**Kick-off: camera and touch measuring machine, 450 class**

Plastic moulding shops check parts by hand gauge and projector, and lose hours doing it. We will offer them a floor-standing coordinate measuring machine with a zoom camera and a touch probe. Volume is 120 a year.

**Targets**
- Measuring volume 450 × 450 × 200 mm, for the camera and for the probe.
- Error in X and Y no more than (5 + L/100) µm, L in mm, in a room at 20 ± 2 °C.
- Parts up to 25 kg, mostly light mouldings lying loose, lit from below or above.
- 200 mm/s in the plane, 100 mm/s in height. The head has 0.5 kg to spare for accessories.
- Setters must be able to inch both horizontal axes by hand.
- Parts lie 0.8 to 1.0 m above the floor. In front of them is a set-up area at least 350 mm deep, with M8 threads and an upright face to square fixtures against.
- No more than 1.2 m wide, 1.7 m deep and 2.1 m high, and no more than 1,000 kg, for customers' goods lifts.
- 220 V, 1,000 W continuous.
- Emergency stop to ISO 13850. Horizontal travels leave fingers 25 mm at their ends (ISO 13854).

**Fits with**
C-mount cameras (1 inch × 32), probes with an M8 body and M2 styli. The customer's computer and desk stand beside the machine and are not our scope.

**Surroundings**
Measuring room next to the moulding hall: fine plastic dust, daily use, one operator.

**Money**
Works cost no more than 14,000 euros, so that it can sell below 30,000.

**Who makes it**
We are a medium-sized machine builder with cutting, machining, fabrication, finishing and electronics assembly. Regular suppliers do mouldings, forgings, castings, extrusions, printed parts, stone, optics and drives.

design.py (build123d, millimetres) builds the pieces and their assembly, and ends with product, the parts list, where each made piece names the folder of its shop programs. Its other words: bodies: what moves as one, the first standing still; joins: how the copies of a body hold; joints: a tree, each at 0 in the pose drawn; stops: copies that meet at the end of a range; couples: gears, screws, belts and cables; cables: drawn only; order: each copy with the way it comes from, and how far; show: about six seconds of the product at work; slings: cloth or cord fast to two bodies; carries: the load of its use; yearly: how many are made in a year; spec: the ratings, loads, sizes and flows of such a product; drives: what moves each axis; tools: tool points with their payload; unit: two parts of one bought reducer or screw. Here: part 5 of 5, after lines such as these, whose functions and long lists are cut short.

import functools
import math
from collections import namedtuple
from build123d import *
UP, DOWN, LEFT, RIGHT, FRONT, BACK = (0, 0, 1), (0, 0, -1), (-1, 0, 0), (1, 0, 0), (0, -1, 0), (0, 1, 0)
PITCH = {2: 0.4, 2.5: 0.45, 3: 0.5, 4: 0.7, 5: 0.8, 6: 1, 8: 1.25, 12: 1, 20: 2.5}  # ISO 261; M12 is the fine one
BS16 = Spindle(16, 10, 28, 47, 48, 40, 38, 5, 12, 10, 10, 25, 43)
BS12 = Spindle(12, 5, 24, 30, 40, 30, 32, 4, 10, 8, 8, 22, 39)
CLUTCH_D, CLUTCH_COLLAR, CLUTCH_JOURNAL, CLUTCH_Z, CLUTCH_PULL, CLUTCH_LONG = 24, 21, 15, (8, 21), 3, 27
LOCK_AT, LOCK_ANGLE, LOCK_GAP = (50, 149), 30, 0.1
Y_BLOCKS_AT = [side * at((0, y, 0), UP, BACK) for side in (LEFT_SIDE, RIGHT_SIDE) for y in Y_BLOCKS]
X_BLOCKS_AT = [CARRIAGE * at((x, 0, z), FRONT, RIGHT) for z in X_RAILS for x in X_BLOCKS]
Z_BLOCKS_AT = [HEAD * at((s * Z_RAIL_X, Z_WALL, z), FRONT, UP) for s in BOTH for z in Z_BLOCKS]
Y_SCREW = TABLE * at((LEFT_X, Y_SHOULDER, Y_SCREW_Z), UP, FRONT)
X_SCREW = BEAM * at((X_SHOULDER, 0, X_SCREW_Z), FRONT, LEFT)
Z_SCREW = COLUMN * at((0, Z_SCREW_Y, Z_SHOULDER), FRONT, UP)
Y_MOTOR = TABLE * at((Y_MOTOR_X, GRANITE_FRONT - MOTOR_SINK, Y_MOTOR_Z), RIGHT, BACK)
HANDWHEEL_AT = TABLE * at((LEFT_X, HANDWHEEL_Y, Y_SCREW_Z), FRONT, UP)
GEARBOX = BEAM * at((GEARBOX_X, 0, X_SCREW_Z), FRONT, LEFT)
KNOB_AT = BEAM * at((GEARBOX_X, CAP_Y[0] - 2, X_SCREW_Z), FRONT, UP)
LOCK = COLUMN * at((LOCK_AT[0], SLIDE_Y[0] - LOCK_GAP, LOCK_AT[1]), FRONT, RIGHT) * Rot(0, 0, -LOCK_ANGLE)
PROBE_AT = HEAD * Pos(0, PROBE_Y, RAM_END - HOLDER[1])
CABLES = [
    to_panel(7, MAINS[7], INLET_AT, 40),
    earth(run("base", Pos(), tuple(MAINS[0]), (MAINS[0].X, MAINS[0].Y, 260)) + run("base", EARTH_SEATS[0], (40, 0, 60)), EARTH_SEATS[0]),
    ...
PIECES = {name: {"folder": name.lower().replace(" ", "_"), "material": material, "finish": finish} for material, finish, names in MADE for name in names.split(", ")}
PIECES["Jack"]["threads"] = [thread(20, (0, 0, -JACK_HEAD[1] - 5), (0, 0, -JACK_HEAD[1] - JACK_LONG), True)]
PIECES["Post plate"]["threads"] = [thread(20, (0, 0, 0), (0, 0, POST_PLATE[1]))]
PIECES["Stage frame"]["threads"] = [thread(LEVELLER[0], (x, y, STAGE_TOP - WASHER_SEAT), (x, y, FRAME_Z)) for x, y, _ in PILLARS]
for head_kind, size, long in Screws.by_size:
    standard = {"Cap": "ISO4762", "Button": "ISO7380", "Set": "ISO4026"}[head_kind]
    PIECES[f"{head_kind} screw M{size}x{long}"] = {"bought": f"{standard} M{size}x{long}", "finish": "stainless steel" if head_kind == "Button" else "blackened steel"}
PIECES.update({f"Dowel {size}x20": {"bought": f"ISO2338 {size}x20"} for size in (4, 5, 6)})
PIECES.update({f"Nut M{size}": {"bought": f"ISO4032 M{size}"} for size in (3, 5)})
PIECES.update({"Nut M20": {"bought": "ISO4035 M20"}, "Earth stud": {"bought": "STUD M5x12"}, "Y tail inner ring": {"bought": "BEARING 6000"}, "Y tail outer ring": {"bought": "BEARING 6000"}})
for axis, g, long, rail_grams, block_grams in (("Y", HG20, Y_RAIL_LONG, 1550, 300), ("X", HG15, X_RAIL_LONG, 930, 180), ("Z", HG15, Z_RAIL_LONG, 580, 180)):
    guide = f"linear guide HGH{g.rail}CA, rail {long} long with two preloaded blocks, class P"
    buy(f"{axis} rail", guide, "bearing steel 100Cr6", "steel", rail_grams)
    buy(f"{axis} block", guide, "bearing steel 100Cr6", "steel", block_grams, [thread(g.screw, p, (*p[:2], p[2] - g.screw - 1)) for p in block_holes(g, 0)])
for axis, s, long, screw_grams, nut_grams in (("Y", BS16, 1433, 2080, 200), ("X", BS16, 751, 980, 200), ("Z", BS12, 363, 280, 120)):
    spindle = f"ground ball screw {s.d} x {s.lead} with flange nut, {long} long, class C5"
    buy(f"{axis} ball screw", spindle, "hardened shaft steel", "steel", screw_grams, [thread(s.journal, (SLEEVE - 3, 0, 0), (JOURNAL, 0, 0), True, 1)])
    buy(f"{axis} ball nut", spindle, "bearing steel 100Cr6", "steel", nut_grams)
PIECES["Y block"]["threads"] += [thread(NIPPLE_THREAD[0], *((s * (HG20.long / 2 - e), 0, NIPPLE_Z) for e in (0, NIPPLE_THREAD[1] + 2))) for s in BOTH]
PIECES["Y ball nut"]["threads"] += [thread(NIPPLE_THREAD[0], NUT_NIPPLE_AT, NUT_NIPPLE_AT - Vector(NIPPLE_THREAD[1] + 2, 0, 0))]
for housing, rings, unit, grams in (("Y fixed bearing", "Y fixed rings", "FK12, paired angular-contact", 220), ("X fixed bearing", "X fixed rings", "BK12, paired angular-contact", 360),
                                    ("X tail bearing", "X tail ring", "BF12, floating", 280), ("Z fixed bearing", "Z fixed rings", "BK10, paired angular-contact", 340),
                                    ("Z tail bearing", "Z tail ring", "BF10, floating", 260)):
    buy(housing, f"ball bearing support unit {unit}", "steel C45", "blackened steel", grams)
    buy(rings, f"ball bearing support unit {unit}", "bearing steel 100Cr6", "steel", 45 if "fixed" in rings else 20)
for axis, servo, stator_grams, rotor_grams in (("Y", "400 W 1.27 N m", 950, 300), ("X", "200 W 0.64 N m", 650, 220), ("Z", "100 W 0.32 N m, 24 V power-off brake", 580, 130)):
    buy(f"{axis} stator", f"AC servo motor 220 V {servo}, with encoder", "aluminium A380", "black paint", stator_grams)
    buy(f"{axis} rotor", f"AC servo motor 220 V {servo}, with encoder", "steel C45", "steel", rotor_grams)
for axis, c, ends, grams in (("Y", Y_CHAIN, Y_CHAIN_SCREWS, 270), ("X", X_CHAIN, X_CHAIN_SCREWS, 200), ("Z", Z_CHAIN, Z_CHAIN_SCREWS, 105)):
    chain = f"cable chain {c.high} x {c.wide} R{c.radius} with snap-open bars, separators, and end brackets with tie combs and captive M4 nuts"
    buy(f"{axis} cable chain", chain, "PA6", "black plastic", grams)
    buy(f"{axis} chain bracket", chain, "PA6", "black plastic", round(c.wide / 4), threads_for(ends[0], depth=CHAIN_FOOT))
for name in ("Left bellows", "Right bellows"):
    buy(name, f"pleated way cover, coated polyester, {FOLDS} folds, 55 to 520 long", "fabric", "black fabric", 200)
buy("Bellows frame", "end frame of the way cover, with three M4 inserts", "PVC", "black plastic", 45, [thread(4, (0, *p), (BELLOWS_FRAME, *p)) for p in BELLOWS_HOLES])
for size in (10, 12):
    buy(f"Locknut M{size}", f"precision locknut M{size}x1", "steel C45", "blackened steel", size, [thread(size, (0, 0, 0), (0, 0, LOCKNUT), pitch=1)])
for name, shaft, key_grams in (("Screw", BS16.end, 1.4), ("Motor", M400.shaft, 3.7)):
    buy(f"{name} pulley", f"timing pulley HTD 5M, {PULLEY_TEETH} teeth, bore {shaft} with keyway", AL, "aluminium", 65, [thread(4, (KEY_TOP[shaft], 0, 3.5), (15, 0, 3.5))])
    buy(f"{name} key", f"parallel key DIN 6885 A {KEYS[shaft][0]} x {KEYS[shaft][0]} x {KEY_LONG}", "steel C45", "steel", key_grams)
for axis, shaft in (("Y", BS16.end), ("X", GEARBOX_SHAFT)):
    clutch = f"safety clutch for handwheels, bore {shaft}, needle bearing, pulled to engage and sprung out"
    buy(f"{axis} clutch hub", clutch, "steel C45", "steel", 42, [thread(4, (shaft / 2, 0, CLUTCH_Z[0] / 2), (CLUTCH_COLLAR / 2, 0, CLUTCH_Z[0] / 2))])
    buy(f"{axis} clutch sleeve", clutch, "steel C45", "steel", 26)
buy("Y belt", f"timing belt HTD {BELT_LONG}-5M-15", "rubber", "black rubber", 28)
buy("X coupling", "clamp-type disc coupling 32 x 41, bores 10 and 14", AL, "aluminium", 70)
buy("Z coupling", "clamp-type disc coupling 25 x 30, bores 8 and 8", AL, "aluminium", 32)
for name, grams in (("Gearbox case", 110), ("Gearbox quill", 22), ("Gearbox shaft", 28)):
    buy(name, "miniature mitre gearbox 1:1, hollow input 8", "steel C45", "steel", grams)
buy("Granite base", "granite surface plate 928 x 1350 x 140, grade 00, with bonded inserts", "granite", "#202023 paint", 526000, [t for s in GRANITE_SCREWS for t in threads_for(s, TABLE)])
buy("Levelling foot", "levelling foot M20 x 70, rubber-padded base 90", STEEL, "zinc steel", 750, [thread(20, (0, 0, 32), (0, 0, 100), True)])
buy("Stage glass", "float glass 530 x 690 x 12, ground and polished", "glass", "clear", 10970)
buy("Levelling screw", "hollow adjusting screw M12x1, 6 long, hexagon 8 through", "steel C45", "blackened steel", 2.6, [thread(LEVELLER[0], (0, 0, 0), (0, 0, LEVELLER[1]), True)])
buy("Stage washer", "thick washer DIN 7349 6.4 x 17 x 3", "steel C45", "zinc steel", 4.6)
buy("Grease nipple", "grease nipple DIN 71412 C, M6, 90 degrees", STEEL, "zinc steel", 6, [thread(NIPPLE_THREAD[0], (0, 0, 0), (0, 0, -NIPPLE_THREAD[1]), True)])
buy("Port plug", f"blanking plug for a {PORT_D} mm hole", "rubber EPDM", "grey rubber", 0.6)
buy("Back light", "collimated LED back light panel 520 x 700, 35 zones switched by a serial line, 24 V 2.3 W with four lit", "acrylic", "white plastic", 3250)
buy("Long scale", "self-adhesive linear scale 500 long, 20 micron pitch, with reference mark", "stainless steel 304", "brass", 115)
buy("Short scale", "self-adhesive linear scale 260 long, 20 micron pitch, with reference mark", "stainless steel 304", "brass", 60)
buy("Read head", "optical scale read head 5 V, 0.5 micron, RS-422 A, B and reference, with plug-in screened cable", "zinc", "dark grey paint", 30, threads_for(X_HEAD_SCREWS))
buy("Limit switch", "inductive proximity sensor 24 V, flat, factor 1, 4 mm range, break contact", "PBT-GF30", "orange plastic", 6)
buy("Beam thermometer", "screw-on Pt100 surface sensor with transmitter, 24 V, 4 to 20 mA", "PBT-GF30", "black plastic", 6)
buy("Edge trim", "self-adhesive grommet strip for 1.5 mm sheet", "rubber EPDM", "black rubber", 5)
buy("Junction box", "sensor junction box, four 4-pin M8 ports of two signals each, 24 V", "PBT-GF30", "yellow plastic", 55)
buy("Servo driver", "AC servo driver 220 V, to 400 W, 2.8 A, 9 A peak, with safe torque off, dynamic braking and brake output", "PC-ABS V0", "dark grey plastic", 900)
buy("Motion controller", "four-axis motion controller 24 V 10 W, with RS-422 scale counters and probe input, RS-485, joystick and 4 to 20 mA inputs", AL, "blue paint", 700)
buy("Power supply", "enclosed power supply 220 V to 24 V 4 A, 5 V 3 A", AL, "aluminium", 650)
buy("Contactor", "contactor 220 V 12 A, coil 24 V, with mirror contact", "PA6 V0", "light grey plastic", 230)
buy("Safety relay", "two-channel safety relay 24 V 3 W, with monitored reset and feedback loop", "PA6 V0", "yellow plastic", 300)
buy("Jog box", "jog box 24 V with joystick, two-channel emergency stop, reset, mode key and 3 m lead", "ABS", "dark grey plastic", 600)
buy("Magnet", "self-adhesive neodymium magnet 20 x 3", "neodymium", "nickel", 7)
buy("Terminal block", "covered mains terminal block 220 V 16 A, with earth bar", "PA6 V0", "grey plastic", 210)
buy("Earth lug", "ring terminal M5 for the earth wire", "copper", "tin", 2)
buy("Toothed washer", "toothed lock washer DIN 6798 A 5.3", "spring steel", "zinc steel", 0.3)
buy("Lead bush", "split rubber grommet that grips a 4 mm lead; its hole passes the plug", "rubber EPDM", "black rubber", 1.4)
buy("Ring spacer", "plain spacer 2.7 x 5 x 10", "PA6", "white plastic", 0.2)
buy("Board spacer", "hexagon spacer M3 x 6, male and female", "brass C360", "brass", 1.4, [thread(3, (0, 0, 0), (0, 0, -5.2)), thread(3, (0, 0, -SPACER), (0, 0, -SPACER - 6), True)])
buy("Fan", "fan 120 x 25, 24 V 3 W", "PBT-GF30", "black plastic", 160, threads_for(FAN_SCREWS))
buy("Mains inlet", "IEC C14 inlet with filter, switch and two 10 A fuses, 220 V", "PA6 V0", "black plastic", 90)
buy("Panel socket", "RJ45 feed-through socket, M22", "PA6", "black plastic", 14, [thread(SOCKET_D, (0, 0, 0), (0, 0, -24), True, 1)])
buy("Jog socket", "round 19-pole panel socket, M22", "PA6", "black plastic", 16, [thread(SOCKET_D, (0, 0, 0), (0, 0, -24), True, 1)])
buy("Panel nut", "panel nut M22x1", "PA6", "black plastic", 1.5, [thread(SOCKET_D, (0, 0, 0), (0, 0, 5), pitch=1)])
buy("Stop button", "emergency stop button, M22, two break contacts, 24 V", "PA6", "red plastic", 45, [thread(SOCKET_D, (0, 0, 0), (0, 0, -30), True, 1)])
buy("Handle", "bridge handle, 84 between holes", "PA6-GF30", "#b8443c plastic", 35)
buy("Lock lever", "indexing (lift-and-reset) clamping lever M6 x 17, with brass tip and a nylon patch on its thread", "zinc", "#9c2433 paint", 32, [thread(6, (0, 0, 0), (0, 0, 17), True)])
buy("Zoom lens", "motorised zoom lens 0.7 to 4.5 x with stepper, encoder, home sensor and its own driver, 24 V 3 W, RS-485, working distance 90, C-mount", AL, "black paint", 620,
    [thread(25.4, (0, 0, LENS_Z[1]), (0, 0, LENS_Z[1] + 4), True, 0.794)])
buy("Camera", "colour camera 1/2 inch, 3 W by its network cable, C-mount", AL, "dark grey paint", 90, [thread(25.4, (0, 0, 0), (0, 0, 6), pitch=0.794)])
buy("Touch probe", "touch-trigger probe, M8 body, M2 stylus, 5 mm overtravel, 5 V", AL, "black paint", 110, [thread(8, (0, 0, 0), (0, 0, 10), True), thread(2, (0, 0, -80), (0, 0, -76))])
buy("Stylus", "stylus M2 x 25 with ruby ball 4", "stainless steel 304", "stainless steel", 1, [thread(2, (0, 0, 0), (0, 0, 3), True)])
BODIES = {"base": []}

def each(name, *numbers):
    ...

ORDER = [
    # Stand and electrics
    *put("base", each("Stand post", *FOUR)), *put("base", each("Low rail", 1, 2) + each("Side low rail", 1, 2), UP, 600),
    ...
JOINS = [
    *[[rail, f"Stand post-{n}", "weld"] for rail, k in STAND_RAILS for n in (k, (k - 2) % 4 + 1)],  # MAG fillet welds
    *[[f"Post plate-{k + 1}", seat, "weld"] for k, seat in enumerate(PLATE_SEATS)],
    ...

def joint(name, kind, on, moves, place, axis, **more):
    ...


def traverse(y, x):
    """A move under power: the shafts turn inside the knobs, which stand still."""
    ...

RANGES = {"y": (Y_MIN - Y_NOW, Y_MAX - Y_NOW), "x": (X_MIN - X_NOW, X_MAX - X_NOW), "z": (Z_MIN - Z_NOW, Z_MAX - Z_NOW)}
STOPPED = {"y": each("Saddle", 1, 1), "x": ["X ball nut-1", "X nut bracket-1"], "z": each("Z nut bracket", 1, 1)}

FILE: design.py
PADS = {"y": each("Y stop pad", 1, 2), "x": each("X stop pad", 1, 3), "z": each("Stop pad", 1, 2)}

product = {
    "name": "Bridge vision measuring machine 450",
    "yearly": 120,
    "pieces": PIECES,
    "bodies": BODIES,
    "joins": JOINS,
    "joints": [
        joint("y", "slide", "base", "bridge", Y_BLOCKS_AT[0], BACK, range=RANGES["y"]),
        joint("x", "slide", "bridge", "carriage", X_BLOCKS_AT[0], RIGHT, range=RANGES["x"]),
        joint("z", "slide", "carriage", "head", Z_BLOCKS_AT[0], UP, range=RANGES["z"]),
        joint("y screw", "hinge", "base", "y screw", Y_SCREW, BACK),
        joint("y rotor", "hinge", "base", "y rotor", Y_MOTOR, BACK),
        joint("x screw", "hinge", "bridge", "x screw", X_SCREW, RIGHT),
        joint("knob shaft", "hinge", "bridge", "knob shaft", GEARBOX, FRONT),
        joint("handwheel", "turn-slide", "y screw", "handwheel", HANDWHEEL_AT, FRONT, range={"slide": [0, CLUTCH_PULL]}, holds_by="hand"),
        joint("x knob", "turn-slide", "knob shaft", "x knob", KNOB_AT, FRONT, range={"slide": [0, CLUTCH_PULL]}, holds_by="hand"),
        joint("z screw", "hinge", "carriage", "z screw", Z_SCREW, UP),
        # The transport lock is run from just clear to tight; it can also be screwed right out
        joint("lock", "screw", "carriage", "lock", LOCK, BACK, pitch=PITCH[6], range=[0, 360 * LOCK_GAP / PITCH[6]]),
    ],
    "stops": [{"joint": axis, "at": RANGES[axis][end], "between": [STOPPED[axis][end], PADS[axis][end]]} for axis in "yxz" for end in (0, 1)]
             + [{"joint": f"{knob}.slide", "at": end, "between": [f"{axis} clutch sleeve-1", f"{axis} clutch hub-1"]}
                for knob, axis in (("handwheel", "Y"), ("x knob", "X")) for end in (0, CLUTCH_PULL)],
    "couples": [
        *[{"follows": f"{axis} screw", "drive": axis, "ratio": -360 / s.lead, "between": [f"{axis.upper()} ball screw-1", f"{axis.upper()} ball nut-1"], "unit": True}
          for axis, s in zip("yxz", (BS16, BS16, BS12))],
        {"follows": "y rotor", "drive": "y screw", "between": ["Motor pulley-1", "Screw pulley-1"], "belt": "Y belt-1"},
        {"follows": "knob shaft", "drive": "x screw", "ratio": 1, "between": ["Gearbox shaft-1", "Gearbox quill-1"], "unit": True},
    ],
    # Thrust = 2 pi x torque x efficiency / lead, at 0.85 for Y with its belt and 0.88 for X and Z
    "drives": [
        {"joint": "y", "by": ["Y stator-1", "Y rotor-1"], "rated": 670, "peak": 2000, "speed": 200},
        {"joint": "x", "by": ["X stator-1", "X rotor-1"], "rated": 350, "peak": 1050, "speed": 200},
        {"joint": "z", "by": ["Z stator-1", "Z rotor-1"], "rated": 350, "peak": 1050, "speed": 100, "brake": True},
    ],
    "tools": [{"on": "Stylus-1", "at": list((PROBE_AT * Pos(0, 0, -105)).position), "payload_kg": 0.5}],
    "slings": [["Left bellows-1", "bridge", "carriage"], ["Right bellows-1", "carriage", "bridge"],
               ["Y cable chain-1", "base", "bridge"], ["X cable chain-1", "bridge", "carriage"], ["Z cable chain-1", "carriage", "head"]],
    "cables": CABLES,
    "order": ORDER,  # the belt is laid on slack, and tensioned last by sliding its motor down
    "carries": [{"on": ["Stage glass-1"], "newtons": 250}],
    "show": [
        {"move": traverse(80, -100), "seconds": 1}, {"move": {"z": -160}, "seconds": 1.6}, {"light": True, "seconds": 0.5},
        {"move": traverse(300, 200), "seconds": 1.6}, {"move": {"z": -180}, "seconds": 0.5}, {"move": {**traverse(0, 0), "z": 0}, "seconds": 1.9},
    ],
    "spec": {"grams": 810000, "volts": 220, "watts": 1000},
}
